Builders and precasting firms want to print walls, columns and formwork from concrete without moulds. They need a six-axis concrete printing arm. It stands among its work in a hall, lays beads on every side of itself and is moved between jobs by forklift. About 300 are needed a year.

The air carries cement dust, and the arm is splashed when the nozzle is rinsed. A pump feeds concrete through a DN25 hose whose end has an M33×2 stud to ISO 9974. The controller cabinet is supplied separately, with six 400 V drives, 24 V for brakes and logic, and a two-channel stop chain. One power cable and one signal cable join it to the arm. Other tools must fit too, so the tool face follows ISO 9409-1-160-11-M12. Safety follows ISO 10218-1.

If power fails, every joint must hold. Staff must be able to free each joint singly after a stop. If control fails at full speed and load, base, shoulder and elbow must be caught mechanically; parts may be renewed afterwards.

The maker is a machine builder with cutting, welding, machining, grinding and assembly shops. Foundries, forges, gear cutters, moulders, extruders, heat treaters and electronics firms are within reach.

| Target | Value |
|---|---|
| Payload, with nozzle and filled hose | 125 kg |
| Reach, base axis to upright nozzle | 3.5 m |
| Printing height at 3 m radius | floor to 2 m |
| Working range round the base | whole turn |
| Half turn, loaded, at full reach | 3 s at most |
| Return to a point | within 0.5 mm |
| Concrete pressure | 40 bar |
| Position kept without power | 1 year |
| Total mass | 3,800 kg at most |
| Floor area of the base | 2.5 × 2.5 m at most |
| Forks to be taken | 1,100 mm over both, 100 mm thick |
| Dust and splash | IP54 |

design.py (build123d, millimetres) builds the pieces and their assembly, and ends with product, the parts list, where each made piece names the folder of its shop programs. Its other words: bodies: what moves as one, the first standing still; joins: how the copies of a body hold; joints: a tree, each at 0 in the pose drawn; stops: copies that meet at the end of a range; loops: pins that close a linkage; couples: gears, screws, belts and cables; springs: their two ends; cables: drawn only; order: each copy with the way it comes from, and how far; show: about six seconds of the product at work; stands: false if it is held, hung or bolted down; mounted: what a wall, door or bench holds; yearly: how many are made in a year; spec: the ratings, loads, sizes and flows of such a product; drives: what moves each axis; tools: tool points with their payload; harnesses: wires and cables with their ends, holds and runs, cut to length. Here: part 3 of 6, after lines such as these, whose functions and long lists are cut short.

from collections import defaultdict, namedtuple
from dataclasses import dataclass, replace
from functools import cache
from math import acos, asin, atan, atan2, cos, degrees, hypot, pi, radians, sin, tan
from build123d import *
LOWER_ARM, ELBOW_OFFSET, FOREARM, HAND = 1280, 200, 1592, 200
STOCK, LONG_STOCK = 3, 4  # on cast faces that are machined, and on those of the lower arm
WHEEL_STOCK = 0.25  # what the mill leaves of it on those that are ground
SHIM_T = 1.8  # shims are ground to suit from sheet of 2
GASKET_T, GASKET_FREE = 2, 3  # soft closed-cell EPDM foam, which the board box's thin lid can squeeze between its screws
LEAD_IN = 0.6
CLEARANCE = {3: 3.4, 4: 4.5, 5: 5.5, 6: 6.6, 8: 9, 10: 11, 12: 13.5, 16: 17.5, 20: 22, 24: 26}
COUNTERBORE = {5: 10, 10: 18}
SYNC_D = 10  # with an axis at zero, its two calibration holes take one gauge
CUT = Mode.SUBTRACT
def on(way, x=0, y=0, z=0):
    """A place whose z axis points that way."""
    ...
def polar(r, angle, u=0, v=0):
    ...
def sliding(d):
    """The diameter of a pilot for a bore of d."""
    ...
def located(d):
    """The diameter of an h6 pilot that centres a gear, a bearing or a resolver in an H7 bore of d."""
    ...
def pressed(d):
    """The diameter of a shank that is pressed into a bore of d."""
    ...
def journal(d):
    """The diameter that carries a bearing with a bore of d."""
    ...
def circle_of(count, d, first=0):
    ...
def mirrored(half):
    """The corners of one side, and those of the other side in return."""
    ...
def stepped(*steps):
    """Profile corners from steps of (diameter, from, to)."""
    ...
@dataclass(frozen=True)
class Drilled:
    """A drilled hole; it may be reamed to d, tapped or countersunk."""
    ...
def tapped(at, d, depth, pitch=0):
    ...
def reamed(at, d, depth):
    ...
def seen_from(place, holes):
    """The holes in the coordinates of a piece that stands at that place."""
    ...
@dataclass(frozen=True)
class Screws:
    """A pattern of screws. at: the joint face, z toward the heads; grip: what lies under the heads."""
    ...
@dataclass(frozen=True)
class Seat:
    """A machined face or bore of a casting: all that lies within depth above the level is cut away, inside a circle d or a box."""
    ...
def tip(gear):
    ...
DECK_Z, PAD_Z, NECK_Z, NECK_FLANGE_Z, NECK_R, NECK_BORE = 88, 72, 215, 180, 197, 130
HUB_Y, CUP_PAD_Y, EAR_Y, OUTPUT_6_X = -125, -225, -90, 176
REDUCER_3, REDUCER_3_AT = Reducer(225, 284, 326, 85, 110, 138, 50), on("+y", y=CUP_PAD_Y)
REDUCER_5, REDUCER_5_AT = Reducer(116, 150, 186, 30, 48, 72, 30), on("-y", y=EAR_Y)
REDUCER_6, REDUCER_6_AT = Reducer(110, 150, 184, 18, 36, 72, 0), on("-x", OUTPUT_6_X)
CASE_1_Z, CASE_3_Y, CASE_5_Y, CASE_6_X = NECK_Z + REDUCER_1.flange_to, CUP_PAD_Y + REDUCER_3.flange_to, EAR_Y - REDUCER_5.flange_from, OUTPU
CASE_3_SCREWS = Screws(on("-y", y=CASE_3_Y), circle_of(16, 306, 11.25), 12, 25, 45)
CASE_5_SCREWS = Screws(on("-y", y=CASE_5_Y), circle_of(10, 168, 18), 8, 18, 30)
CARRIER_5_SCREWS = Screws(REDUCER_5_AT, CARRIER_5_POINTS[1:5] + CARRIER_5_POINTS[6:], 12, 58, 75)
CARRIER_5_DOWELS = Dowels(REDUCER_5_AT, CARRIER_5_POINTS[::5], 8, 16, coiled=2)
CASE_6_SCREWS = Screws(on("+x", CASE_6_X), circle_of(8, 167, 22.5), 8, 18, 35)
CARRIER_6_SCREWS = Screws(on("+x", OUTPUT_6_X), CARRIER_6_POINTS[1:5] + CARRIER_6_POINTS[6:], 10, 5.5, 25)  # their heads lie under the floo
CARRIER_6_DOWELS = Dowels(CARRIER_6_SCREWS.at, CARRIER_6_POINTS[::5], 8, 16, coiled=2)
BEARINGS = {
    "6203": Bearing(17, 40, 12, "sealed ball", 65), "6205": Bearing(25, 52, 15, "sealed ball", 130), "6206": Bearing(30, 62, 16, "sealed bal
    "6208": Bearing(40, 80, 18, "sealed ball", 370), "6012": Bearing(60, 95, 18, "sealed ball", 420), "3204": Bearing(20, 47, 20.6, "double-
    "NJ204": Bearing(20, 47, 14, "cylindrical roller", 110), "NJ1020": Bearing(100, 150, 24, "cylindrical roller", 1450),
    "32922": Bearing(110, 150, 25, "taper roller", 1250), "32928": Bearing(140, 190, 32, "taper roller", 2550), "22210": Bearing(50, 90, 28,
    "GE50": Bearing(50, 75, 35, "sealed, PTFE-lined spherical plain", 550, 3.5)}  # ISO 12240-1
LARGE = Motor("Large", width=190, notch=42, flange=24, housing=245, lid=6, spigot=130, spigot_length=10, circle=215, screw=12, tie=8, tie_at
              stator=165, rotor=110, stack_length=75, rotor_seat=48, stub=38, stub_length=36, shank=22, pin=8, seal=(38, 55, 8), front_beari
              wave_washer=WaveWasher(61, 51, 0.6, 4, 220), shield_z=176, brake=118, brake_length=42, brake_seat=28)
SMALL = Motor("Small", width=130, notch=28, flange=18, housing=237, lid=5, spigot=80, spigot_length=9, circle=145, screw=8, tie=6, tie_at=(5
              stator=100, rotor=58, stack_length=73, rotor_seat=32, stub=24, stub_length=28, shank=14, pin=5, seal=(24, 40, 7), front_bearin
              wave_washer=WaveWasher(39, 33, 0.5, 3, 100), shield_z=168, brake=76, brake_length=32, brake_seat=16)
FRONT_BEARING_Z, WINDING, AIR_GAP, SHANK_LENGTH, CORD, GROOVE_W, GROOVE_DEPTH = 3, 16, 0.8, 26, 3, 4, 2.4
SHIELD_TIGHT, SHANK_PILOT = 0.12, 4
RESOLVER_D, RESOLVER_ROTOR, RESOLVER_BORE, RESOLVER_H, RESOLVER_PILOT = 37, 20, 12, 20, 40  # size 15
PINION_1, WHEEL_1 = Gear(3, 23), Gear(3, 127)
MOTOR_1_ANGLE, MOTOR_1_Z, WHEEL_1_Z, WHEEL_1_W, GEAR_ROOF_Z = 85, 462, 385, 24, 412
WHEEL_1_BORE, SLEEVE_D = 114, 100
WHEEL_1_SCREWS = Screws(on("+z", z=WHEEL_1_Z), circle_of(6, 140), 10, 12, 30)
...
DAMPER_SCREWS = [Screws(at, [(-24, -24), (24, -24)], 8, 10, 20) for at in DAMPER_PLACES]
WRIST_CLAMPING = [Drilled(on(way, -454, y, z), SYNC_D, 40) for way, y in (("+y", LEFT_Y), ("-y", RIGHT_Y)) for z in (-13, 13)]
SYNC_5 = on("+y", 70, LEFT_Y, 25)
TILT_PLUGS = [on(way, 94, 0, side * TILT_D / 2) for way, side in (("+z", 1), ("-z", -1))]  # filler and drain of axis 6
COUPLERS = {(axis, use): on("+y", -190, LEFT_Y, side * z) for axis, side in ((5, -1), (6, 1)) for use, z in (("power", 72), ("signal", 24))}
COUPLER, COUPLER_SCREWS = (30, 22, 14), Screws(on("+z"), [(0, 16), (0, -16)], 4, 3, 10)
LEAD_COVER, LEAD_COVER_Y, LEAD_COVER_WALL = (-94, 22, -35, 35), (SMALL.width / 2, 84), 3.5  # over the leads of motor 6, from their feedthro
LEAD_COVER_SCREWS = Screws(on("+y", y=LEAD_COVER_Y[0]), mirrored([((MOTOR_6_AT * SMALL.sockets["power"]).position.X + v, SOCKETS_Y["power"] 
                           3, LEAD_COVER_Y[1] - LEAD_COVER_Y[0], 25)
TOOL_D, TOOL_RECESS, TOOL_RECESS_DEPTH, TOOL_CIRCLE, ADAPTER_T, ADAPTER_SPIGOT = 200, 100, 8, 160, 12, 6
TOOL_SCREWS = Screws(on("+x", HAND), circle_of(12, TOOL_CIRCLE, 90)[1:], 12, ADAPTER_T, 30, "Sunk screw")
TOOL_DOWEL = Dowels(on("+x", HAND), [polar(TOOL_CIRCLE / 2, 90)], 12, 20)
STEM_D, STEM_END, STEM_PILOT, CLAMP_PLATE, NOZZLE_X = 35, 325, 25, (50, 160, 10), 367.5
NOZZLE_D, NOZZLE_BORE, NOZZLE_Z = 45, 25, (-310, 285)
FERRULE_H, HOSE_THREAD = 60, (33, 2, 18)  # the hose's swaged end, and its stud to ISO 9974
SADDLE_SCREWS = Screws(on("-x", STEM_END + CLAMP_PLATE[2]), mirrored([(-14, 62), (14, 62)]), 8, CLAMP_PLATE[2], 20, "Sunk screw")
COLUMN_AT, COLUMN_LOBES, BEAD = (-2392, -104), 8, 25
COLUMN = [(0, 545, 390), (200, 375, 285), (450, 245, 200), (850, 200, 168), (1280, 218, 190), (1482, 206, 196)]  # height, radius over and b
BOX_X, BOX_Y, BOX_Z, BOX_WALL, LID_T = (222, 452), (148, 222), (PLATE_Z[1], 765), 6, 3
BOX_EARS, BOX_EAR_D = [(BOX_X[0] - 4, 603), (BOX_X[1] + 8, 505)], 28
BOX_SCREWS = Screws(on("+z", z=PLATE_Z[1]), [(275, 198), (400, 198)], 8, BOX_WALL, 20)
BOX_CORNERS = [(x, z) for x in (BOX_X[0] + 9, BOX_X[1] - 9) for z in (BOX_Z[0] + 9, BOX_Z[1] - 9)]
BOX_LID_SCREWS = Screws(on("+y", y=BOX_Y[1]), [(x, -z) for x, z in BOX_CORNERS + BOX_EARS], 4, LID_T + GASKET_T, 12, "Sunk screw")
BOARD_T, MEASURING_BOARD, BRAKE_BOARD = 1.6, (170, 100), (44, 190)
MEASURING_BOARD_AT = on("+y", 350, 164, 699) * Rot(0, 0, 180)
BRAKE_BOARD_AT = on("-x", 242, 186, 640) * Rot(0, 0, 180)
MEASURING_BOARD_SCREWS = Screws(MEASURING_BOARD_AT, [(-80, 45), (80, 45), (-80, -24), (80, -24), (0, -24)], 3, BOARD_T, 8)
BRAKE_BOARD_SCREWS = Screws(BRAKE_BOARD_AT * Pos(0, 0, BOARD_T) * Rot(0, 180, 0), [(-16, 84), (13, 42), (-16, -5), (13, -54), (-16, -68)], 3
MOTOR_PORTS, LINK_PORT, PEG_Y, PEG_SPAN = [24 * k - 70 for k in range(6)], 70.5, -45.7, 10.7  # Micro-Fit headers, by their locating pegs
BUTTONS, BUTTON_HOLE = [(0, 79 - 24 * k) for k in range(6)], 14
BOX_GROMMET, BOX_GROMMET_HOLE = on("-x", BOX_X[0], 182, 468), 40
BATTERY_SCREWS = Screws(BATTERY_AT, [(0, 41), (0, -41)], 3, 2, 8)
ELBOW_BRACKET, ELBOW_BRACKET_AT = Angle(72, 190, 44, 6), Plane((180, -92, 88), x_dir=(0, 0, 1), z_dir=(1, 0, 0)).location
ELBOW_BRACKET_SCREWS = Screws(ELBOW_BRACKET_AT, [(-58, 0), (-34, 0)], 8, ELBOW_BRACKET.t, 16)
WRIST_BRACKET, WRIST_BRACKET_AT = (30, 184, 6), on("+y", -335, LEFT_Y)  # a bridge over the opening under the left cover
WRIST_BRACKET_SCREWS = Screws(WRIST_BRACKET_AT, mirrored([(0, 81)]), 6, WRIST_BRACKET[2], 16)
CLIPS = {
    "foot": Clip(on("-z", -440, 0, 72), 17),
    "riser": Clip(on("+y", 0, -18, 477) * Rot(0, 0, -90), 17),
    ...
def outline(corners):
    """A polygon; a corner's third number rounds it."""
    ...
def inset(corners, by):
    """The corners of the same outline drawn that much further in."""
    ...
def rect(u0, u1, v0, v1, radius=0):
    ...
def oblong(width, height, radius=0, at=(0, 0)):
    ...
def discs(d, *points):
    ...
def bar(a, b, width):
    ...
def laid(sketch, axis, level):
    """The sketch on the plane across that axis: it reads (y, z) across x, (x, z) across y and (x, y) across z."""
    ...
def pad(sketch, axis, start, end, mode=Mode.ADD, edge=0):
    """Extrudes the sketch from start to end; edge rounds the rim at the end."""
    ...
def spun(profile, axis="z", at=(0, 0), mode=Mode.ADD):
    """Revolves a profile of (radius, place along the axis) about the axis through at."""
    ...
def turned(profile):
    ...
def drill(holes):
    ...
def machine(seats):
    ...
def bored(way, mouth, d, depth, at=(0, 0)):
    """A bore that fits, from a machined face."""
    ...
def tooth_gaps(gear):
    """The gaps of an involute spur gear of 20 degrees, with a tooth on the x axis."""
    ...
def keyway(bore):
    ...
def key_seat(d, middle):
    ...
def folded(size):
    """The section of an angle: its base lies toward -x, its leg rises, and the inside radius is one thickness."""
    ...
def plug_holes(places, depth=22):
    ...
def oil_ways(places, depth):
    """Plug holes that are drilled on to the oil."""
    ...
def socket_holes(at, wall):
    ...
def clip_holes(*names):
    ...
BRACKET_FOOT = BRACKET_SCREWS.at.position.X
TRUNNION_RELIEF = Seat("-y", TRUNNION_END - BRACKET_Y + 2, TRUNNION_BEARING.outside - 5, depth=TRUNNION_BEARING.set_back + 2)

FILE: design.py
TRUNNION_BRACKET_SEATS = [Seat("+x", BRACKET_FOOT, box=(-50, 50, -140, 140, 12)),
                          bored("-y", -BRACKET_T / 2, TRUNNION_BEARING.outside, TRUNNION_BEARING.width - TRUNNION_BEARING.set_back - BRACKET_GAP), TRUNNION_RELIEF]


def trunnion_bracket_casting():
    back = BRACKET_FOOT - BRACKET_SCREWS.grip
    with BuildPart() as p:
        pad(outline(mirrored([(BRACKET_FOOT + STOCK, 114), (back, 114, 8), (back, 60, 10), (-58, 58, 54)])), "y", -BRACKET_T / 2, BRACKET_T / 2)
        pad(discs(TRUNNION_RELIEF.d - 2 * STOCK), "y", -BRACKET_T, TRUNNION_RELIEF.level - STOCK, CUT)
    return p.part


def make_trunnion_bracket():
    with BuildPart() as p:
        add(trunnion_bracket_casting())
        machine(TRUNNION_BRACKET_SEATS)
        drill(BRACKET_SCREWS.clear)
    return p.part


def fitted(spring):
    return PACK_LENGTH - 2 * spring.step


def coil(spring):
    with BuildPart() as p:
        spun(stepped((spring.outer, 0, fitted(spring)), (spring.outer - 2 * spring.wire, fitted(spring), 0)))
    return p.part


def make_outer_spring():
    return coil(OUTER_SPRING)


def make_inner_spring():
    return coil(INNER_SPRING)


# Arm housing, axes 3 and 4

ARM_HOUSING_SEATS = [Seat("-y", CASE_3_Y, REDUCER_3.flange + 8, depth=20), bored("-y", CASE_3_Y, REDUCER_3.body, 30),
                     Seat("+y", MOTOR_3_Y, box=(-100, 100, -100, 92, 11)), bored("+y", MOTOR_3_Y, LARGE.spigot, 12),
                     Seat("-x", GEAR_JOINT_X, box=(-165, 395, ELBOW_OFFSET - 170, ELBOW_OFFSET + 215, 12)),
                     Seat("-x", GEAR_FLOOR_X, 184, AXIS_4), bored("-x", GEAR_FLOOR_X, BEARINGS["32922"].outside, BEARINGS["32922"].width, AXIS_4),
                     *[s for at in ECCENTRICS_AT for s in (Seat("-x", GEAR_FLOOR_X, 90, at),
                                                           bored("-x", GEAR_FLOOR_X, ECCENTRIC_D, ECCENTRIC_RING_X + ECCENTRIC_RING_LENGTH + COUNTERSHAFT_PLAY - GEAR_FLOOR_X, at))],
                     Seat("+x", MOUTH_X, 264, AXIS_4), bored("+x", MOUTH_X, BEARINGS["32928"].outside, BEARINGS["32928"].width, AXIS_4),
                     Seat("+x", MOTOR_4_X, box=(*[middle + side for middle in MOTOR_4_YZ for side in (-76, 76)], 12)), bored("+x", MOTOR_4_X, SMALL.spigot, 10, MOTOR_4_YZ)]
ARM_HOUSING_HOLES = [*CASE_3_SCREWS.tapped, *LARGE.mounting(MOTOR_3_AT).tapped, *SMALL.mounting(MOTOR_4_AT).tapped, *GEAR_COVER_SCREWS.tapped, *GEAR_COVER_DOWELS.above,
                     *SEAL_RING_SCREWS.tapped, *ELBOW_BRACKET_SCREWS.tapped, *plug_holes(GEARBOX_PLUGS, 29), *plug_holes([FILLER, DRAIN_4], 38), reamed(STRIKER_AT, STRIKER_D, STRIKER_SEAT),
                     *[tapped(on("+z", x, y, TOP_PADS_Z), 12, 16) for x in TOP_PADS_X for y in TOP_PADS_Y], *[tapped(on("+y", x, 12, z), 10, 16) for x, z in ELBOW_BOSSES],
                     *plug_holes(ELBOW_PLUGS, 42), *clip_holes("barrel", "gearbox"), reamed(SYNC_4_LUG, SYNC_D, 12)]


def arm_housing_casting():
    with BuildPart() as gear_room:
        pad(outline(inset(GEARBOX, 12)), "x", GEAR_JOINT_X - STOCK, GEAR_FLOOR_X + 1)
        pad(discs(28, *GEAR_COVER_POINTS, *GEAR_COVER_DOWELS.points), "x", GEAR_JOINT_X - STOCK, GEARBOX_X, CUT)
        pad(discs(180, AXIS_4), "x", GEAR_FLOOR_X - STOCK, GEARBOX_X, CUT)
        pad(discs(86, *ECCENTRICS_AT), "x", GEAR_FLOOR_X - STOCK, GEARBOX_X, CUT)
    with BuildPart() as p:
        spun(HOUSING_BARREL, "x", AXIS_4)
        pad(outline(GEARBOX), "x", GEAR_JOINT_X - STOCK, GEARBOX_X, edge=6)
        pad(oblong(SMALL.width + 6, SMALL.width + 6, 10, MOTOR_4_YZ), "x", GEARBOX_X, MOTOR_4_X + STOCK)
        with Locations(FILLER, DRAIN_4):
            Cone(30, 20, 34, align=(Align.CENTER, Align.CENTER, Align.MAX))
        pad(outline(GEARBOX_RIB), "x", GEAR_FLOOR_X, GEARBOX_X - 7, edge=3)
        pad(discs(ELBOW_D), "y", CASE_3_Y + 1, 0, edge=5)
        pad(outline(ELBOW_NOSE), "y", CASE_3_Y, 0)
        pad(outline([(-168, 30), (146, 30), (146, 175), (-150, 175)]), "y", CASE_3_Y + 1, -2)
        pad(discs(REDUCER_3.flange + 4), "y", CASE_3_Y + 2, CASE_3_Y - STOCK)
        pad(outline([(-5, -45), (CLIPS["barrel"].at.position.Y, 72), (CLIPS["barrel"].at.position.Y, 160), (-5, 160)]), "x", 114, 142)  # gusset
        pad(discs(34, *ELBOW_BOSSES), "y", -8, 12, edge=3)
        pad(bar(*ELBOW_BOSSES, 24), "y", -8, 8)
        pad(rect(7, 118, ELBOW_OFFSET - 62, ELBOW_OFFSET + 58, 12), "y", 100, RATING_PAD_Y, edge=4)  # the rating plate's pad
        pad(oblong(26, 30, 6, (SYNC_4_LUG.position.X, ELBOW_OFFSET)), "y", 110, SYNC_4_LUG.position.Y, edge=3)
        pad(outline(MOUTH_TAB), "x", MOUTH_X - 30, MOUTH_X - 1)
        for x in TOP_PADS_X:  # mounts for hose supports
            pad(bar((x, TOP_PADS_Y[0]), (x, TOP_PADS_Y[1]), 32), "z", ELBOW_OFFSET + 80, TOP_PADS_Z, edge=3)
        pad(rect(-300, -260, 42, 100, 8), "z", 72, CLIPS["gearbox"].at.position.Z)
        add(gear_room.part, mode=CUT)
        pad(discs(266, AXIS_4), "x", MOUTH_X + STOCK, MOUTH_X + 90, CUT)
        pad(rect(-106, 106, -103, 108, 12), "y", MOTOR_3_Y - 1, 150, CUT)
        pad(rect(-92, 92, -92, 89, 12), "y", MOTOR_3_Y - 1, MOTOR_3_Y + STOCK)
        # Rooms for the tube shaft, the reducer and the pinions
        spun([(0, -260), *stepped((140, -260, -205), (158, -205, 100), (178, 100, MOUTH_X + STOCK)), (0, MOUTH_X + STOCK)], "x", AXIS_4, CUT)
        pad(discs(184, (10, ELBOW_OFFSET + 15)), "x", -195, 95, CUT)
        spun([(0, -140), *stepped((REDUCER_3.body - 2 * STOCK, -140, CASE_3_Y + 30), (272, CASE_3_Y + 30, -58), (LARGE.spigot - 10, -58, 0)), (0, 0)], "y", mode=CUT)
        pad(discs(22, *NOSE_POCKETS), "y", -140, -18, CUT)
        pad(discs(50, MOTOR_4_YZ), "x", GEAR_FLOOR_X - 5, MOTOR_4_X + STOCK, CUT)
    return p.part


def make_arm_housing():
    with BuildPart() as p:
        add(arm_housing_casting())
        machine(ARM_HOUSING_SEATS)
        drill(ARM_HOUSING_HOLES + ELBOW_CLAMPING)
    return p.part


SEAL_1, SEAL_4_FRONT, SEAL_4_REAR = (SLEEVE_D, NECK_BORE, 12), (TUBE_D, 200, 15), (SLEEVE_4_D, 85, 10)  # DIN 3760
CAP_SEAT_X = GEAR_JOINT_X - ECCENTRIC_CAP_LENGTH
GEAR_COVER_SEATS = [replace(ARM_HOUSING_SEATS[4], way="+x"), bored("+x", GEAR_JOINT_X, *SEAL_4_REAR[1:], AXIS_4),
                    *[s for at in ECCENTRICS_AT for s in (Seat("-x", CAP_SEAT_X, ECCENTRIC_FLANGE_D + 8, at), bored("-x", CAP_SEAT_X, ECCENTRIC_D, ECCENTRIC_CAP_LENGTH + 0.5, at))]]
GEAR_COVER_HOLES = [*GEAR_COVER_SCREWS.clear, *GEAR_COVER_DOWELS.below, *[h for at in REAR_ECCENTRICS for h in seen_from(at.inverse(), ECCENTRIC_SCREWS.tapped)]]


def gear_cover_casting():
    with BuildPart() as p:
        pad(outline(inset(GEARBOX, 2)), "x", GEAR_JOINT_X + STOCK, GEAR_COVER_X, edge=5)
        pad(discs(130, AXIS_4), "x", GEAR_COVER_X, REAR_GROMMET.position.X, edge=6)
        pad(discs(ECCENTRIC_FLANGE_D + 2, *ECCENTRICS_AT), "x", GEAR_COVER_X, CAP_SEAT_X - STOCK)
        pad(discs(ECCENTRIC_D - 2 * STOCK, *ECCENTRICS_AT), "x", CAP_SEAT_X - STOCK, 0, CUT)
        pad(discs(SLEEVE_4_D + 9, AXIS_4), "x", REAR_GROMMET.position.X + REAR_GROMMET_WALL, 0, CUT)
        pad(discs(REAR_GROMMET_HOLE, AXIS_4), "x", REAR_GROMMET.position.X, 0, CUT)
    return p.part


def make_gear_cover():
    with BuildPart() as p:
        add(gear_cover_casting())
        machine(GEAR_COVER_SEATS)
        drill(GEAR_COVER_HOLES)
    return p.part


SEAL_RING = stepped((254, 0, SEAL_RING_T), (SEAL_4_FRONT[1], SEAL_RING_T, SEAL_RING_T - SEAL_4_FRONT[2]), (180, SEAL_RING_T - SEAL_4_FRONT[2], 0))
SEAL_RING_HOLES = seen_from(SEAL_RING_SCREWS.at, SEAL_RING_SCREWS.clear)


def make_seal_ring():
    with BuildPart() as p:
        turned(SEAL_RING)
        drill(SEAL_RING_HOLES)
    return p.part


TUBE_JOURNALS = [(journal(BEARINGS["32922"].bore), SPINDLE_END, -215), (journal(BEARINGS["32928"].bore), 112, MOUTH_X), (TUBE_D, MOUTH_X, 176)]
TUBE_RELIEF = (130, 12)  # a round groove at the front bearing's shoulder: its root and its width
TUBE_SHAFT_SEATS = [Seat("-x", SPINDLE_END, 120), Seat("+x", COLLAR_X[1], FLANGE_D + 4), bored("+x", COLLAR_X[1], TUBE_PILOT, 9)]
TUBE_SHAFT_HOLES = [*WHEEL_4_SCREWS.tapped, *COLLAR_SCREWS.clear, *COLLAR_DOWEL.below, *DRESS_HOLES[0], reamed(on("+y", 196, 94), SYNC_D, 12)]


def tube_shaft_casting(stock=STOCK):
    (rear, start, rear_end), (front, front_start, shoulder), (seal, _, seal_end) = TUBE_JOURNALS
    end = COLLAR_X[1] + stock
    with BuildPart() as p:
        spun([(0, start - stock), *stepped((rear + 2 * stock, start - stock, rear_end), (rear - 2, rear_end, -200), (116, -170, 80), (front - 2, 105, front_start),
                                           (front + 2 * stock, front_start, shoulder - stock), (seal + 2 * stock, shoulder - stock, seal_end), (seal - 2, seal_end, 180),
                                           (188, 182, 230), (TUBE_D, 330, COLLAR_X[0]), (FLANGE_D, COLLAR_X[0], end)), (0, end)], "x")
        pad(bar((240, 0), (DUCT_X[0] - 30, 0), DUCT_W - 4), "y", 70, DUCT_RIB_Y, edge=10)  # the cast start of the side duct
        pad(outline([(483, 80), (488, 104), (528, DUCT_Y, 40), (DUCT_X[0] - 2, DUCT_Y), (DUCT_X[0] - 2, 80)]), "z", -DUCT_W / 2, DUCT_W / 2)
        pad(outline(DUCT_CORE), "z", -DUCT_CORE_W / 2, DUCT_CORE_W / 2, CUT)
        pad(rect(*DUCT_NOTCH), "x", COLLAR_X[0], end, CUT)
        spun([(0, TUBE_ROOM[0][1]), *TUBE_ROOM, (0, TUBE_ROOM[-1][1])], "x", mode=CUT)
        pad(discs(TUBE_PILOT - 2 * stock), "x", COLLAR_X[1] - 8, end, CUT)
        pad(discs(TUBE_PILOT + 2), "x", COLLAR_X[1] - 16, COLLAR_X[1] - 8, CUT)
    return p.part


def make_tube_shaft():
    with BuildPart() as p:
        add(tube_shaft_casting(stock=0))
        machine(TUBE_SHAFT_SEATS[2:])
        with Locations(on("+x", MOUTH_X - TUBE_RELIEF[1] / 2 - WHEEL_STOCK)):
            Torus(sum(TUBE_RELIEF) / 2, TUBE_RELIEF[1] / 2, mode=CUT)
        drill(TUBE_SHAFT_HOLES)
    return p.part


EXTENDER_BORE, EXTENDER_ROOM = 136, TUBE_D - 22
EXTENDER_ENDS = [[(EXTENDER_BORE / 2 - 2, x + way * 6), (sliding(TUBE_PILOT) / 2 - LEAD_IN, x + way * 6), (sliding(TUBE_PILOT) / 2, x + way * (6 - LEAD_IN)), (sliding(TUBE_PILOT) / 2, x), (125, x)]
                 for x, way in ((COLLAR_X[1], -1), (WRIST_X[1], 1))]
EXTENDER_HOLES = [*COLLAR_SCREWS.tapped, *COLLAR_DOWEL.above, *WRIST_SCREWS.clear, *WRIST_DOWEL.below, *DUCT_SCREWS.tapped, *DRESS_HOLES[1]]


def extender_casting():
    start, end = COLLAR_X[1] - STOCK, WRIST_X[1] + STOCK
    with BuildPart() as p:
        spun([*stepped((TUBE_PILOT + 2 * STOCK, start - 6, start)), (FLANGE_D / 2, start), (FLANGE_D / 2, COLLAR_X[2], 4), (TUBE_D / 2, COLLAR_X[2], 5), (TUBE_D / 2, WRIST_X[0], 5),
              *stepped((FLANGE_D, WRIST_X[0], end), (TUBE_PILOT + 2 * STOCK, end, end + 6), (EXTENDER_BORE, end + 6, end - 30), (EXTENDER_ROOM, end - 60, start + 90),
                       (EXTENDER_BORE, start + 60, start - 6))], "x")
        pad(rect(*DUCT_NOTCH), "x", start, end, CUT)
        pad(discs(24, *DUCT_SCREWS.points), "y", TUBE_D / 2 - 5, DUCT_Y - DUCT_T)
    return p.part


def make_extender():
    with BuildPart() as p:
        add(extender_casting())
        for face, way in zip(EXTENDER_ENDS, (-20, 20)):
            spun([*face, (face[-1][0], face[0][1] + way), (face[0][0], face[0][1] + way)], "x", mode=CUT)
        drill(EXTENDER_HOLES)
    return p.part


DUCT_AT = Plane((0, DUCT_Y, 0), x_dir=(0, 0, -1), z_dir=(0, -1, 0)).location
DUCT_HOLES = seen_from(DUCT_AT, DUCT_SCREWS.clear)


def make_side_duct():  # it stays empty: the nozzle needs no cables
    t, half = DUCT_T, DUCT_W / 2
    side = [(0, half, 2 * t), (DUCT_H, half), (DUCT_H, half - t), (t, half - t, t)]
    with BuildPart() as p:
        pad(outline([(v, u, *r) for u, v, *r in mirrored(side)]), "y", *DUCT_X)
        drill(DUCT_HOLES)
    return p.part


# Wrist

WRIST = Pos(FOREARM, 0, 0)
WRIST_FACE = (-500, 190, -150, 150, 12)
WRIST_HOUSING_SEATS = [Seat("-y", RIGHT_Y, box=(-432, *WRIST_FACE[1:])), Seat("-y", CASE_5_Y, REDUCER_5.flange + 4, depth=CASE_5_Y - RIGHT_Y), bored("-y", CASE_5_Y, REDUCER_5.body, 19),
                       Seat("+y", LEFT_Y, box=WRIST_FACE), bored("+y", LEFT_Y, BEARINGS["6012"].outside, BEARINGS["6012"].width),
                       Seat("-x", WRIST_REAR, FLANGE_D + 4), bored("-x", WRIST_REAR, TUBE_PILOT, 8)]
DAMPER_HOLES = [tapped(h.at, h.tap, 20) for screws in DAMPER_SCREWS for h in screws.tapped]
WRIST_HOUSING_HOLES = [*seen_from(WRIST, WRIST_SCREWS.tapped + WRIST_DOWEL.above + DRESS_HOLES[2]), *[tapped(h.at, h.tap, 23) for h in CASE_5_SCREWS.tapped + GEAR_PLATE_SCREWS.tapped],
                       *GEAR_PLATE_DOWELS.below, *LEFT_COVER_SCREWS.tapped, *WRIST_BRACKET_SCREWS.tapped, *clip_holes("loop"), *DAMPER_HOLES, reamed(SYNC_5, SYNC_D, 30),
                       *[h for at in COUPLERS.values() for h in seen_from(at.inverse(), COUPLER_SCREWS.tapped)]]


def wrist_body(wall):
    """The wrist's rear: a round neck that swells into a box, drawn in by the wall."""
    r = FLANGE_D / 2 - wall
    with BuildPart() as p:
        spun([(0, WRIST_REAR - STOCK), (r, WRIST_REAR - STOCK), (r, -462, 80), (r + 66, -330), (r + 66, 0), (0, 0)], "x")
        pad(rect(RIGHT_Y + 2 + wall, LEFT_Y - 2 - wall, wall - WRIST_HALF, WRIST_HALF - wall, 44 - wall), "x", WRIST_REAR - STOCK + 3 * wall, ROOT_X - 1.3 * wall, Mode.INTERSECT)
    return p.part


def wrist_housing_casting():
    with BuildPart() as p:
        add(wrist_body(0))
        pad(rect(*DUCT_NOTCH), "x", WRIST_REAR - STOCK, -478, CUT)
        pad(outline(LEFT_CHEEK), "y", LEFT_Y + STOCK, 80)
        pad(outline(RIGHT_CHEEK), "y", RIGHT_Y - STOCK, -90)
        pad(rect(ROOT_X, 200, -FORK_HALF, FORK_HALF, 16), "z", -150, 150, CUT)
        pad(outline(CHEEK_RELIEF), "z", -150, 150, CUT)
        # The room of motor 5 and its openings
        add(wrist_body(12), mode=CUT)
        pad(rect(MOTOR_5_X - 86, MOTOR_5_X + 69, -69, 69, 10), "y", RIGHT_Y - STOCK, 0, CUT)
        pad(outline(mirrored([(MOTOR_5_X + 69, 69, 10), (MOTOR_5_X - 70, 69, 10), (-440, 20, 10)])), "y", 0, LEFT_Y + STOCK, CUT)
        pad(rect(-466, -420, -24, 24, 8), "y", LEFT_Y - 8, LEFT_Y + STOCK, CUT)
        pad(discs(REDUCER_5.body - 2 * STOCK), "y", RIGHT_Y - STOCK, 0, CUT)
        pad(discs(REDUCER_5.flange - 2), "y", RIGHT_Y - STOCK, CASE_5_Y - STOCK, CUT)
        pad(discs(86), "y", 0, LEFT_Y + STOCK, CUT)
        pad(rect(-36, 62, -46, 46, 14), "x", WRIST_REAR - STOCK, MOTOR_5_X, CUT)
    return p.part


def make_wrist_housing():
    with BuildPart() as p:
        add(wrist_housing_casting())
        machine(WRIST_HOUSING_SEATS)
        drill(WRIST_HOUSING_HOLES + WRIST_CLAMPING)
    return p.part


LEFT_COVER_SEATS = [Seat("-y", LEFT_Y, box=WRIST_FACE), *[Seat("+y", LEFT_Y + LEFT_COVER_SCREWS.grip, COUNTERBORE[LEFT_COVER_SCREWS.d], at, 24) for at in LEFT_COVER_SCREWS.points]]


def gasket_line():
    """What lies inside the gasket's middle line, which follows the rim and swings in round each screw."""
    plain = outline(inset(LEFT_CHEEK, LEFT_RIM_W / 2))
    with BuildSketch() as sketch:
        add(plain)
        add(discs(LEFT_BOSS_D - LEFT_RIM_W, *LEFT_COVER_SCREWS.points), mode=CUT)
        fillet(sketch.vertices(Select.LAST).filter_by(lambda v: plain.wire().distance_to(v) < 0.01), 10)
    return sketch.sketch


def gasket_track(width):
    outer, inner = (Face(gasket_line().wire().offset_2d(side * width / 2)) for side in (1, -1))
    return outer - inner


def left_wrist_cover_casting():
    (rim_y, rim), _, (top_y, _) = LEFT_COVER
    with BuildPart() as room:
        loft([laid(outline(inset(corners, by)), "y", y - drop) for (y, corners), by, drop in zip(LEFT_COVER, (8, 6, 3), (0, 4, COVER_WALL))])
        pad(outline(inset(rim, LEFT_RIM_W)), "y", LEFT_Y - STOCK, rim_y)
        pad(discs(LEFT_BOSS_D, *LEFT_COVER_SCREWS.points), "y", LEFT_Y - STOCK, top_y, CUT)
    with BuildPart() as p:
        loft([laid(outline(corners), "y", y) for y, corners in LEFT_COVER])
        pad(outline(rim), "y", LEFT_Y - STOCK, rim_y)
        add(room.part, mode=CUT)
    return p.part


def make_left_wrist_cover():
    with BuildPart() as p:
        add(left_wrist_cover_casting())
        machine(LEFT_COVER_SEATS)
        pad(gasket_track(WRIST_GROOVE_W), "y", LEFT_Y, LEFT_Y + WRIST_GROOVE_DEPTH, CUT)
        drill(LEFT_COVER_SCREWS.clear)
    return p.part


def make_wrist_gasket():
    with BuildPart() as p:
        pad(gasket_track(WRIST_GASKET), "z", 0, WRIST_GASKET)
    return p.part


RIGHT_COVER_SEATS = [Seat("+y", RIGHT_Y - GEAR_PLATE_T, box=WRIST_FACE)]
RIGHT_COVER_PLUG = on("-y", -60, RIGHT_COVER_Y, 62)
RIGHT_COVER_HOLES = [*RIGHT_COVER_SCREWS.clear, *plug_holes([RIGHT_COVER_PLUG], 16)]


def right_wrist_cover_casting():
    face = RIGHT_Y - GEAR_PLATE_T
    with BuildPart() as p:
        pad(outline(RIGHT_CHEEK), "y", face + STOCK, face - RIGHT_LIP)
        pad(outline(RIGHT_DOME), "y", face, RIGHT_COVER_Y, edge=24)
        pad(outline(inset(RIGHT_DOME, COVER_WALL)), "y", face + STOCK, RIGHT_COVER_Y + COVER_WALL, CUT, edge=24 - COVER_WALL)
        pad(discs(28, (RIGHT_COVER_PLUG.position.X, RIGHT_COVER_PLUG.position.Z)), "y", RIGHT_COVER_Y, RIGHT_COVER_Y + PLUG_LENGTH + 1)
    return p.part


def make_right_wrist_cover():
    with BuildPart() as p:
        add(right_wrist_cover_casting())
        machine(RIGHT_COVER_SEATS)
        drill(RIGHT_COVER_HOLES)
    return p.part


GEAR_PLATE_HOLES = seen_from(GEAR_PLATE_AT, [*GEAR_PLATE_SCREWS.clear, *[replace(h, depth=GEAR_PLATE_T + 1) for h in GEAR_PLATE_DOWELS.above], *RIGHT_COVER_SCREWS.tapped,
                                             *SMALL.mounting(MOTOR_5_AT).tapped, reamed(MOTOR_5_AT, SMALL.spigot, GEAR_PLATE_T + 1),
                                             *[reamed(on("-y", x, RIGHT_Y - GEAR_PLATE_T), IDLER_SHANK, GEAR_PLATE_T + 1) for x in IDLERS_X],
                                             *[h for x in IDLERS_X for h in seen_from(on("+y", x).inverse(), IDLER_SCREWS.tapped)]])


def make_gear_plate():
    with BuildPart() as p:
        pad(outline(RIGHT_CHEEK), "z", 0, GEAR_PLATE_T)
        pad(discs(REDUCER_5.flange + 4), "z", 0, GEAR_PLATE_T, CUT)
        drill(GEAR_PLATE_HOLES)
    return p.part


TILT_BODY_SEATS = [Seat("+x", CASE_6_X, TILT_D + 4), bored("+x", CASE_6_X, REDUCER_6.body, 38), bored("+x", CASE_6_X - 38, SMALL.spigot, 27),
                   Seat("-y", EAR_Y, REDUCER_5.carrier + 12), Seat("+y", LEFT_EAR_Y[1], 84)]
MOTOR_6_SEAT = Seat("-x", MOTOR_6_X, box=(-59, 59, -68, 68, 2))
TILT_BODY_HOLES = [*CASE_6_SCREWS.tapped, *SMALL.mounting(MOTOR_6_AT).tapped, *[tapped(h.at, h.tap, 25) for h in CARRIER_5_SCREWS.tapped], reamed(REDUCER_5_AT, REDUCER_5.pilot, 22),
                   *TILT_PIN_SCREWS.tapped, reamed(TILT_PIN_SCREWS.at, TILT_PILOT, 15), *CARRIER_5_DOWELS.below, *oil_ways(TILT_PLUGS, 62),
                   reamed(SYNC_5 * Pos(0, 0, LEFT_EAR_Y[1] - 1 - LEFT_Y), SYNC_D, 13), reamed(on("-z", 125, 0, -TILT_D / 2), SYNC_D, 8)]

def tilt_body_casting():
    ear = outline(mirrored([(MOTOR_6_X + 20, 50), (-62, 66, 56)]))
    with BuildPart() as p:
        pad(discs(TILT_D), "x", CASE_6_X + STOCK, MOTOR_6_X + 1, edge=4)
        pad(oblong(116, SMALL.width, 10), "x", MOTOR_6_X - STOCK, MOTOR_6_X + 1)
        pad(ear, "y", EAR_Y + 1, -70)
        pad(discs(REDUCER_5.carrier + 2), "y", EAR_Y - STOCK, EAR_Y + 1)
        pad(outline(mirrored([(MOTOR_6_X + 30, 44), (-44, 44, 42)])), "y", LEFT_EAR_Y[0], LEFT_EAR_Y[1] - 1)
        pad(discs(78), "y", LEFT_EAR_Y[1] - 1, LEFT_EAR_Y[1] + STOCK)
        pad(discs(REDUCER_6.body - 2 * STOCK), "x", CASE_6_X - 38, CASE_6_X + STOCK, CUT)
        pad(discs(SMALL.spigot - 10), "x", MOTOR_6_X - STOCK, CASE_6_X, CUT)
    return p.part


def make_tilt_body():
    with BuildPart() as p:
        add(tilt_body_casting())
        machine([*TILT_BODY_SEATS, MOTOR_6_SEAT])
        drill(TILT_BODY_HOLES)
    return p.part


TILT_PIN = stepped((located(TILT_PILOT), -5, 0), (journal(BEARINGS["6012"].bore), 0, LEFT_Y - LEFT_EAR_Y[1]), (68, LEFT_Y - LEFT_EAR_Y[1], TILT_PIN_SCREWS.grip), (TILT_PIN_BORE, TILT_PIN_SCREWS.grip, -5))
TILT_PIN_HOLES = seen_from(TILT_PIN_SCREWS.at, TILT_PIN_SCREWS.clear + clip_holes("tilt pin"))


def make_tilt_pin():
    with BuildPart() as p:
        turned(TILT_PIN)
        drill(TILT_PIN_HOLES)
    return p.part


LINER_FOOT, LINER_BORE = LEAD_COVER_Y[1] - LEAD_COVER_WALL - LEFT_EAR_Y[1], 21
TILT_PIN_LINER = stepped((TILT_PIN_BORE + 0.1, LINER_FOOT, TILT_PIN_SCREWS.grip), (32, TILT_PIN_SCREWS.grip, TILT_PIN_SCREWS.grip + 3), (LINER_BORE, TILT_PIN_SCREWS.grip + 3, LINER_FOOT))


def make_tilt_pin_liner():  # it closes the leads' way from the lead cover into the left cover
    with BuildPart() as p:
        turned(TILT_PIN_LINER)
    return p.part


LEAD_COVER_SEAT = Seat("-y", LEAD_COVER_Y[0], box=(-120, 50, -60, 60, 12))
LEAD_COVER_HOLES = [*LEAD_COVER_SCREWS.clear, reamed(on("+y", y=LEAD_COVER_Y[1]), TILT_PIN_BORE, LEAD_COVER_WALL + 1)]


def lead_cover_casting():
    (x0, x1, z0, z1), (face, top), wall = LEAD_COVER, LEAD_COVER_Y, LEAD_COVER_WALL
    with BuildPart() as p:
        pad(rect(*LEAD_COVER, 6), "y", face - STOCK, top, edge=2)
        pad(rect(x0 + wall, x1 - wall, z0 + wall, z1 - wall, 8), "y", face - STOCK, top - wall, CUT, edge=2)
        pad(discs(9, *LEAD_COVER_SCREWS.points), "y", face - STOCK, top - 2)
    return p.part


def make_lead_cover():
    with BuildPart() as p:
        add(lead_cover_casting())
        machine([LEAD_COVER_SEAT])
        drill(LEAD_COVER_HOLES)
    return p.part


# Tool flange and nozzle

ALONG_X = on("+x")
TOOL_FLOOR = HAND - TOOL_RECESS_DEPTH
TOOL_FLANGE = [*stepped((124, OUTPUT_6_X - 3, HAND - 18), (TOOL_D, HAND - 18, HAND), (TOOL_RECESS, HAND, TOOL_FLOOR)),
               (0, TOOL_FLOOR), (0, OUTPUT_6_X), *stepped((REDUCER_6.carrier + 0.02, OUTPUT_6_X, OUTPUT_6_X - 3))]
TOOL_FLANGE_SEATS = [Seat("+z", OUTPUT_6_X + CARRIER_6_SCREWS.grip, COUNTERBORE[CARRIER_6_SCREWS.d], at, CARRIER_6_SCREWS.d + 1) for at in CARRIER_6_SCREWS.points]
TOOL_FLANGE_HOLES = seen_from(ALONG_X, [*CARRIER_6_SCREWS.clear, *TOOL_SCREWS.tapped, *TOOL_DOWEL.below, *[replace(h, depth=TOOL_FLOOR - OUTPUT_6_X + 1) for h in CARRIER_6_DOWELS.above],
                                        reamed(on("-z", HAND - 9, 0, -TOOL_D / 2), SYNC_D, 8)])


def make_tool_flange():
    with BuildPart() as p:
        turned(TOOL_FLANGE)
        machine(TOOL_FLANGE_SEATS)
        drill(TOOL_FLANGE_HOLES)
    return p.part


TOOL_ADAPTER = stepped((sliding(TOOL_RECESS), HAND - ADAPTER_SPIGOT, HAND), (TOOL_D, HAND, HAND + ADAPTER_T), (STEM_PILOT, HAND + ADAPTER_T, HAND - ADAPTER_SPIGOT))
TOOL_ADAPTER_HOLES = seen_from(ALONG_X, [*TOOL_SCREWS.clear, *[replace(h, depth=ADAPTER_T + 1) for h in TOOL_DOWEL.above]])


def make_tool_adapter():
    with BuildPart() as p:
        turned(TOOL_ADAPTER)
        drill(TOOL_ADAPTER_HOLES)
    return p.part


TOOL_STEM = [(0, HAND + 2), *stepped((STEM_PILOT - 0.1, HAND + 2, HAND + ADAPTER_T), (STEM_D, HAND + ADAPTER_T, STEM_END), (STEM_PILOT - 0.3, STEM_END, STEM_END + 6)), (0, STEM_END + 6)]


def make_tool_stem():
    with BuildPart() as p:
        turned(TOOL_STEM)
    return p.part


STEM_PLATE_AT, SADDLE_AT = on("+x", STEM_END), on("+x", STEM_END + CLAMP_PLATE[2])
STEM_PLATE_HOLES, SADDLE_HOLES = seen_from(STEM_PLATE_AT, SADDLE_SCREWS.clear), seen_from(SADDLE_AT, SADDLE_SCREWS.tapped)


def make_stem_plate():
    with BuildPart() as p:
        pad(oblong(*CLAMP_PLATE[:2], 3), "z", 0, CLAMP_PLATE[2])
        pad(discs(STEM_PILOT), "z", 0, CLAMP_PLATE[2], CUT)
        drill(STEM_PLATE_HOLES)
    return p.part


def make_nozzle_saddle():
    with BuildPart() as p:
        pad(oblong(*CLAMP_PLATE[:2], 3), "z", 0, CLAMP_PLATE[2])
        drill(SADDLE_HOLES)
    return p.part


NOZZLE_TOP = NOZZLE_Z[1] - FERRULE_H
NOZZLE_PORT = tapped(on("+z", z=NOZZLE_TOP), HOSE_THREAD[0], HOSE_THREAD[2] + 3, HOSE_THREAD[1])
NOZZLE = [(NOZZLE_BORE / 2 + 3, NOZZLE_Z[0]), *stepped((NOZZLE_D, NOZZLE_Z[0] + 12, NOZZLE_TOP), (NOZZLE_BORE, NOZZLE_TOP, NOZZLE_Z[0]))]


def make_nozzle():
    with BuildPart() as p:
        turned(NOZZLE)
        drill([NOZZLE_PORT])
    return p.part


def make_hose_end():
    thread, _, length = HOSE_THREAD
    with BuildPart() as p:
        turned(stepped((thread, -length, 0), (NOZZLE_D, 0, FERRULE_H), (NOZZLE_BORE - 2, FERRULE_H, -length)))
        for side in (1, -1):  # spanner flats
            pad(oblong(NOZZLE_D, 9, at=(0, side * 25)), "z", 2, 14, CUT)
    return p.part


def fluted(over, between):
    with BuildSketch() as sketch:
        with BuildLine():
            Spline(*[polar(between if k % 2 else over, 180 * k / COLUMN_LOBES) for k in range(2 * COLUMN_LOBES)], periodic=True)
        make_face()
    return sketch.sketch


def make_printed_column():
    with BuildPart() as p:
        loft([laid(fluted(over, between), "z", z) for z, over, between in COLUMN])
        spun([(0, 0), *[(between - BEAD, z) for z, _, between in COLUMN], (0, COLUMN[-1][0])], mode=CUT)
    return p.part


# Board box, boards and brackets

BOARD_BOX_SEATS = [Seat("+y", BOX_Y[1], box=(BOX_X[0] - 45, BOX_X[1] + 45, BOX_Z[0] - 25, BOX_Z[1] + 25, 12))]
BUTTON_PLACES = [BRAKE_BOARD_AT * Pos(u, v, BRAKE_BOARD_AT.position.X - BOX_X[0]) for u, v in BUTTONS]
BOARD_BOX_HOLES = [*BOX_SCREWS.clear, *BOX_LID_SCREWS.tapped, *MEASURING_BOARD_SCREWS.tapped, *BRAKE_BOARD_SCREWS.tapped, *BATTERY_SCREWS.tapped, *clip_holes("box"),
                   Drilled(BOX_GROMMET, BOX_GROMMET_HOLE, BOX_WALL + 1), *[Drilled(at, BUTTON_HOLE, BOX_WALL + 1) for at in BUTTON_PLACES]]


def board_box_casting():
    back, row = BOX_Y[0] + BOX_WALL, [(at.position.Y, at.position.Z) for at in (BUTTON_PLACES[0], BUTTON_PLACES[-1])]
    with BuildPart() as p:
        pad(rect(*BOX_X, *BOX_Z, 8), "y", BOX_Y[0], BOX_Y[1] + STOCK)
        pad(discs(BOX_EAR_D, *BOX_EARS), "y", BOX_Y[1] - 18, BOX_Y[1] + STOCK)
        pad(bar(*row, 32) - bar(*row, 22), "x", BOX_X[0], BOX_X[0] - 9)  # a fence round the buttons, so that nothing that leans on the box frees a brake
        pad(rect(BOX_X[0] + BOX_WALL, BOX_X[1] - BOX_WALL, BOX_Z[0] + BOX_WALL, BOX_Z[1] - BOX_WALL, 4), "y", BOX_Y[1] + STOCK, back, CUT, edge=3)
        pad(discs(15, *BOX_CORNERS), "y", BOX_Y[0], BOX_Y[1] + STOCK)
        for screws, height in ((MEASURING_BOARD_SCREWS, 12), (BRAKE_BOARD_SCREWS, 14), (BATTERY_SCREWS, 6)):
            with Locations(*[h.at for h in screws.tapped]):
                Cone(5, 3.6, height, align=(Align.CENTER, Align.CENTER, Align.MAX))
        with Locations(*[h.at for h in clip_holes("box")]):
            Cone(7, 6, CLIPS["box"].at.position.Y - back, align=(Align.CENTER, Align.CENTER, Align.MAX))
        pad(rect(324, 356, 537, 543, 2), "y", back, CLIPS["box"].at.position.Y)
    return p.part


def make_board_box():
    with BuildPart() as p:
        add(board_box_casting())
        machine(BOARD_BOX_SEATS)
        drill(BOARD_BOX_HOLES)
    return p.part


BOX_LID_AT = BOX_LID_SCREWS.at * Pos(0, 0, GASKET_T)
BOX_LID_HOLES = seen_from(BOX_LID_AT, BOX_LID_SCREWS.clear)


def box_lid_outline():
    return rect(*BOX_X, -BOX_Z[1], -BOX_Z[0] - 1, 8) + discs(BOX_EAR_D, *[(x, -z) for x, z in BOX_EARS])


def make_box_lid():
    with BuildPart() as p:
        pad(box_lid_outline(), "z", 0, LID_T)
        drill(BOX_LID_HOLES)
    return p.part


def make_box_gasket():
    with BuildPart() as p:
        pad(box_lid_outline(), "z", 0, GASKET_FREE)
        pad(rect(BOX_X[0] + 10, BOX_X[1] - 10, 10 - BOX_Z[1], -BOX_Z[0] - 10, 20), "z", 0, GASKET_FREE, CUT)
        pad(discs(CLEARANCE[4], *BOX_LID_SCREWS.points), "z", 0, GASKET_FREE, CUT)
    return p.part


def board_holes(at, screws):
    return [(round(h.at.position.X, 2), round(h.at.position.Y, 2)) for h in seen_from(at, screws.clear)]


def make_measuring_board():
    with BuildPart() as p:
        pad(oblong(*MEASURING_BOARD), "z", 0, BOARD_T)
        pad(discs(3.2, *board_holes(MEASURING_BOARD_AT, MEASURING_BOARD_SCREWS)), "z", 0, BOARD_T, CUT)
        pad(discs(3, (LINK_PORT, PEG_Y), *[(x + side * PEG_SPAN / 2, PEG_Y) for x in MOTOR_PORTS for side in (-1, 1)]), "z", 0, BOARD_T, CUT)
    return p.part


def make_brake_release_board():
    with BuildPart() as p:
        pad(oblong(*BRAKE_BOARD), "z", 0, BOARD_T)
        pad(discs(3.2, *board_holes(BRAKE_BOARD_AT, BRAKE_BOARD_SCREWS)), "z", 0, BOARD_T, CUT)
    return p.part


ELBOW_BRACKET_HOLES = seen_from(ELBOW_BRACKET_AT, ELBOW_BRACKET_SCREWS.clear + clip_holes("elbow"))
WRIST_BRACKET_HOLES = seen_from(WRIST_BRACKET_AT, WRIST_BRACKET_SCREWS.clear + clip_holes("wrist"))


def make_elbow_cable_bracket():
    with BuildPart() as p:
        pad(folded(ELBOW_BRACKET), "y", -ELBOW_BRACKET.width / 2, ELBOW_BRACKET.width / 2)
        drill(ELBOW_BRACKET_HOLES)
    return p.part


def make_wrist_cable_bracket():
    with BuildPart() as p:
        pad(oblong(*WRIST_BRACKET[:2], 6), "z", 0, WRIST_BRACKET[2])
        drill(WRIST_BRACKET_HOLES)
    return p.part



def motor_section(m):
    with BuildSketch() as sketch:
        Rectangle(m.width, m.width)
        with GridLocations(m.width, m.width, 2, 2):
            Circle(m.notch, mode=CUT)
        fillet(sketch.vertices(), 2)
    return sketch.sketch


def motor_flange_profile(m):
    front, rear, corner = -m.spigot_length, m.flange + 4, m.width * 1.42
    groove, bearing = front + 2.5, BEARINGS[m.front_bearing]
    return stepped((located(m.spigot), front, groove), (m.spigot - 2 * GROOVE_DEPTH, groove, groove + GROOVE_W), (located(m.spigot), groove + GROOVE_W, 0), (corner, 0, m.flange),
                   (sliding(m.stator), m.flange, rear), (bearing.outside, rear, FRONT_BEARING_Z), (bearing.outside - 8, FRONT_BEARING_Z, FRONT_BEARING_Z - 1),
                   (m.seal[1] - 4, FRONT_BEARING_Z - 1, front + m.seal[2]), (m.seal[1], front + m.seal[2], front))


def motor_flange_holes(m):
    return m.mounting(on("+z")).clear + m.flange_screws.clear


def motor_flange(m):
    with BuildPart() as p:
        turned(motor_flange_profile(m))
        pad(oblong(m.width, m.width, m.screw), "z", -m.width, m.width, Mode.INTERSECT)
        drill(motor_flange_holes(m))
    return p.part


def motor_housing_profile(m):
    return stepped((m.width * 1.42, m.flange, m.rear), (m.stator + 4, m.rear, m.shield_z), (m.stator - 5, m.shield_z, m.stack[1]), (m.stator, m.stack[1], m.flange))


def motor_housing_holes(m):
    return [*m.flange_screws.tapped, *m.lid_screws.tapped, *[h for at in m.sockets.values() for h in socket_holes(at, (m.width - m.stator) / 2 + 13)]]


def motor_housing(m):
    with BuildPart() as p:
        turned(motor_housing_profile(m))
        pad(motor_section(m), "z", 0, m.rear + 1, Mode.INTERSECT)
        drill(motor_housing_holes(m))
    return p.part


def motor_shield_profile(m):
    bearing = BEARINGS[m.rear_bearing]
    return stepped((m.stator + 4 + SHIELD_TIGHT, m.shield_z, m.brake_z), (m.shield_bore, m.brake_z, m.shield_floor), (bearing.outside, m.shield_floor, m.shield_z))


def motor_shield_holes(m):
    return [*m.brake_screws.tapped, *m.earth_screw.tapped, *[Drilled(on("+z", *at, m.brake_z), 10, m.brake_z - m.shield_z + 1) for at in m.lead_holes.values()]]


def motor_shield(m):
    with BuildPart() as p:
        turned(motor_shield_profile(m))
        drill(motor_shield_holes(m))
    return p.part


def motor_lid_holes(m):
    return seen_from(m.lid_screws.at, m.lid_screws.clear)


def motor_lid(m):
    with BuildPart() as p:
        pad(motor_section(m), "z", 0, m.lid)
        drill(motor_lid_holes(m))
    return p.part


def motor_shaft_profile(m):
    front, rear, nose, end = BEARINGS[m.front_bearing], BEARINGS[m.rear_bearing], -m.stub_length, m.resolver_z + RESOLVER_H
    return [(0, nose), *stepped((m.stub, nose, FRONT_BEARING_Z), (journal(front.bore), FRONT_BEARING_Z, FRONT_BEARING_Z + front.width),
                                (pressed(m.rotor_seat), FRONT_BEARING_Z + front.width, m.stack[1]), (m.rotor_seat + 5, m.stack[1], m.stack[1] + 6),
                                (rear.bore + 6, m.stack[1] + 6, m.shield_z), (journal(rear.bore), m.shield_z, m.brake_z + 2), (pressed(m.brake_seat), m.brake_z + 2, m.resolver_z + 2),
                                (journal(RESOLVER_BORE), m.resolver_z + 2, end)), (0, end)]


def motor_shaft_holes(m):
    return [Drilled(m.cross_pin, m.pin, m.stub + 1), reamed(on("-z", z=-m.stub_length), m.shank, SHANK_LENGTH + 2)]


def motor_shaft(m):
    with BuildPart() as p:
        turned(motor_shaft_profile(m))
        drill(motor_shaft_holes(m))
    return p.part


def make_large_motor_flange():
    return motor_flange(LARGE)


def make_large_motor_housing():
    return motor_housing(LARGE)


def make_large_motor_shield():
    return motor_shield(LARGE)


def make_large_motor_lid():
    return motor_lid(LARGE)


def make_large_motor_shaft():
    return motor_shaft(LARGE)


def make_small_motor_flange():
    return motor_flange(SMALL)


def make_small_motor_housing():
    return motor_housing(SMALL)


def make_small_motor_shield():
    return motor_shield(SMALL)


def make_small_motor_lid():
    return motor_lid(SMALL)


def make_small_motor_shaft():
    return motor_shaft(SMALL)


# Gears

Wheel = namedtuple("Wheel", "gear teeth profile holes keyed", defaults=((), 0))


def gear_shank(m):
    """It stands loose on its pilot in the motor's shaft, where a forked gauge through both cross holes keeps them in line as the press starts."""
    end = SHANK_LENGTH - m.stub_length
    return [*stepped((pressed(m.shank), -m.stub_length, end - SHANK_PILOT), (sliding(m.shank), end - SHANK_PILOT + 1, end)), (0, end)]


def pinion(m, gear, start, end):
    """A pinion whose shank is pressed and pinned into a motor's shaft."""
    profile = [(0, start), *stepped((tip(gear), start, end), (m.shank + 6, end, -m.stub_length)), *gear_shank(m)]
    return Wheel(gear, (start, end), profile, [Drilled(m.cross_pin * Pos(0, 0, (m.shank - m.stub) / 2 + 0.1), m.pin, m.shank + 1)])


def keyed_wheel(gear, span, bore):
    return Wheel(gear, span, stepped((tip(gear), *span), (bore, *span[::-1])), keyed=bore)


def pinion_shaft(gear, span, *steps):
    bore, width = journal(BEARINGS["NJ204"].bore), BEARINGS["NJ204"].width
    start, end = GEAR_JOINT_X - width, ECCENTRIC_RING_X + width
    return Wheel(gear, span, [(0, start), *stepped((bore, start, GEAR_JOINT_X), *steps, (bore, ECCENTRIC_RING_X, end)), (0, end)],
                 [Drilled(on(way, z=z), COUNTERSHAFT_BORE, (end - start) / 2 + 1) for way, z in (("-z", start), ("+z", end))])


WHEEL_1_TOP, WHEEL_1_WEB = WHEEL_1_Z + WHEEL_1_W, WHEEL_1_Z + WHEEL_1_SCREWS.grip
AXIS_1_PINION, AXIS_4_PINION, AXIS_5_PINION = pinion(LARGE, PINION_1, -78, -52), pinion(SMALL, PINION_4, -56, -32), pinion(SMALL, PINION_5, -55, -31)
AXIS_1_WHEEL = Wheel(WHEEL_1, (WHEEL_1_Z, WHEEL_1_TOP), stepped((tip(WHEEL_1), WHEEL_1_Z, WHEEL_1_TOP), (180, WHEEL_1_TOP, WHEEL_1_WEB), (WHEEL_1_BORE, WHEEL_1_WEB, WHEEL_1_Z)),
                     WHEEL_1_SCREWS.clear)
AXIS_4_WHEEL = Wheel(WHEEL_4, WHEEL_4_X, stepped((tip(WHEEL_4), *WHEEL_4_X), (122, WHEEL_4_X[1], GEAR_FLOOR_X), (WHEEL_4_RECESS, GEAR_FLOOR_X, WHEEL_4_FLOOR),
                                                 (SLEEVE_4_D, WHEEL_4_FLOOR, WHEEL_4_X[0])), seen_from(ALONG_X, WHEEL_4_SCREWS.clear))
AXIS_4_FAST_WHEEL, AXIS_4_SLOW_WHEEL = keyed_wheel(FAST_WHEEL, FAST_WHEEL_X, FAST_SEAT), keyed_wheel(SLOW_WHEEL, SLOW_WHEEL_X, SLOW_SEAT)
AXIS_4_FAST_SHAFT = pinion_shaft(FAST_PINION, (-317, -287), (26, GEAR_JOINT_X, -317), (tip(FAST_PINION), -317, -287), (28.5, -287, FAST_WHEEL_X[0]),
                                 (pressed(FAST_SEAT), FAST_WHEEL_X[0], ECCENTRIC_RING_X))
AXIS_4_SLOW_SHAFT = pinion_shaft(SLOW_PINION, (-286, -250), (26, GEAR_JOINT_X, SLOW_WHEEL_X[0]), (pressed(SLOW_SEAT), *SLOW_WHEEL_X), (38, SLOW_WHEEL_X[1], -286),
                                 (tip(SLOW_PINION), -286, -250), (26, -250, ECCENTRIC_RING_X))
FAST_KEY, SLOW_KEY = key_seat(FAST_SEAT, sum(FAST_WHEEL_X) / 2), key_seat(SLOW_SEAT, sum(SLOW_WHEEL_X) / 2)
AXIS_5_WHEEL = keyed_wheel(WHEEL_5, TRAIN_5_Y, INPUT_5_D)
IDLER_SHOULDER = TRAIN_5_Y[0] + BEARINGS["3204"].width
AXIS_5_IDLER = Wheel(IDLER, TRAIN_5_Y, stepped((tip(IDLER), *TRAIN_5_Y), (41, TRAIN_5_Y[1], IDLER_SHOULDER), (BEARINGS["3204"].outside, IDLER_SHOULDER, TRAIN_5_Y[0])))


def geared(wheel, *seats):
    with BuildPart() as p:
        turned(wheel.profile)
        pad(tooth_gaps(wheel.gear), "z", *wheel.teeth, CUT)
        if wheel.keyed:
            pad(keyway(wheel.keyed), "z", *wheel.teeth, CUT)
        if wheel.holes:
            drill(wheel.holes)
        machine(seats)
    return p.part


def make_axis_1_pinion():
    return geared(AXIS_1_PINION)


def make_axis_1_wheel():
    return geared(AXIS_1_WHEEL)


def make_axis_4_pinion():
    return geared(AXIS_4_PINION)


def make_axis_4_fast_wheel():
    return geared(AXIS_4_FAST_WHEEL)


def make_axis_4_fast_shaft():
    return geared(AXIS_4_FAST_SHAFT, FAST_KEY)


def make_axis_4_slow_wheel():
    return geared(AXIS_4_SLOW_WHEEL)


def make_axis_4_slow_shaft():
    return geared(AXIS_4_SLOW_SHAFT, SLOW_KEY)


def make_axis_4_wheel():
    return geared(AXIS_4_WHEEL)


def make_axis_5_pinion():
    return geared(AXIS_5_PINION)


def make_axis_5_idler():
    return geared(AXIS_5_IDLER)


def make_axis_5_wheel():
    return geared(AXIS_5_WHEEL)


IDLER_FLANGE_Y = (RIGHT_Y - GEAR_PLATE_T - IDLER_SCREWS.grip, RIGHT_Y - GEAR_PLATE_T)
IDLER_PIN = [(0, TRAIN_5_Y[0]), *stepped((journal(BEARINGS["3204"].bore), TRAIN_5_Y[0], IDLER_SHOULDER), (27, IDLER_SHOULDER, IDLER_FLANGE_Y[0]), (IDLER_FLANGE_D, *IDLER_FLANGE_Y),
                                         (located(IDLER_SHANK), IDLER_FLANGE_Y[1], RIGHT_Y - 0.5)), (0, RIGHT_Y - 0.5)]
END_SCREW = Screws(on("-z", z=TRAIN_5_Y[0]), [(0, 0)], 6, END_WASHER[1], 16)


def make_idler_pin():
    with BuildPart() as p:
        turned(IDLER_PIN)
        drill(END_SCREW.tapped + IDLER_SCREWS.clear)
    return p.part


AXIS_4_SLEEVE = stepped((SLEEVE_4_D, SLEEVE_4_END, WHEEL_4_X[0]), (pressed(SLEEVE_4_D), WHEEL_4_X[0], WHEEL_4_FLOOR), (SLEEVE_4_BORE, WHEEL_4_FLOOR, SLEEVE_4_END))


def make_axis_4_shim(thickness=SHIM_T):
    with BuildPart() as p:
        pad(discs(BEARINGS["32922"].bore - 1), "z", 0, thickness)
        pad(discs(2 * TUBE_ROOM[0][0]), "z", 0, thickness, CUT)
        pad(discs(CLEARANCE[WHEEL_4_SCREWS.d], *WHEEL_4_SCREWS.points), "z", 0, thickness, CUT)
    return p.part


ECCENTRIC_SEAT = bored("-z", 0, BEARINGS["NJ204"].outside, BEARINGS["NJ204"].width, (-ECCENTRICITY, 0))
ECCENTRIC_FLOOR = ECCENTRIC_SEAT.level + 1
ECCENTRIC_INSIDE = [(0, ECCENTRIC_FLOOR), *stepped((38, ECCENTRIC_FLOOR, ECCENTRIC_SEAT.level), (ECCENTRIC_SEAT.d - 2, ECCENTRIC_SEAT.level, 0))]
TIE_HOLE_PLAY, TIE_HOLE_RELIEF, TIE_HOLE_DEPTH = 0.06, 3.4, TIE_BAR_KEYED + 0.5
ECCENTRIC_RING = [*stepped((located(ECCENTRIC_D), 0, ECCENTRIC_RING_LENGTH)), (0, ECCENTRIC_RING_LENGTH), *ECCENTRIC_INSIDE]
ECCENTRIC_CAP_TOP = ECCENTRIC_CAP_LENGTH + ECCENTRIC_SCREWS.grip
ECCENTRIC_CAP = [*stepped((located(ECCENTRIC_D), 0, ECCENTRIC_GROOVE), (ECCENTRIC_D - 2 * GROOVE_DEPTH, ECCENTRIC_GROOVE, ECCENTRIC_GROOVE + GROOVE_W),
                          (located(ECCENTRIC_D), ECCENTRIC_GROOVE + GROOVE_W, ECCENTRIC_CAP_LENGTH), (ECCENTRIC_FLANGE_D, ECCENTRIC_CAP_LENGTH, ECCENTRIC_CAP_TOP)),
                 (0, ECCENTRIC_CAP_TOP), *ECCENTRIC_INSIDE]
SPANNER_HOLES = [Drilled(on("+z", *at, ECCENTRIC_CAP_TOP), 5, 6) for at in circle_of(2, 40)]
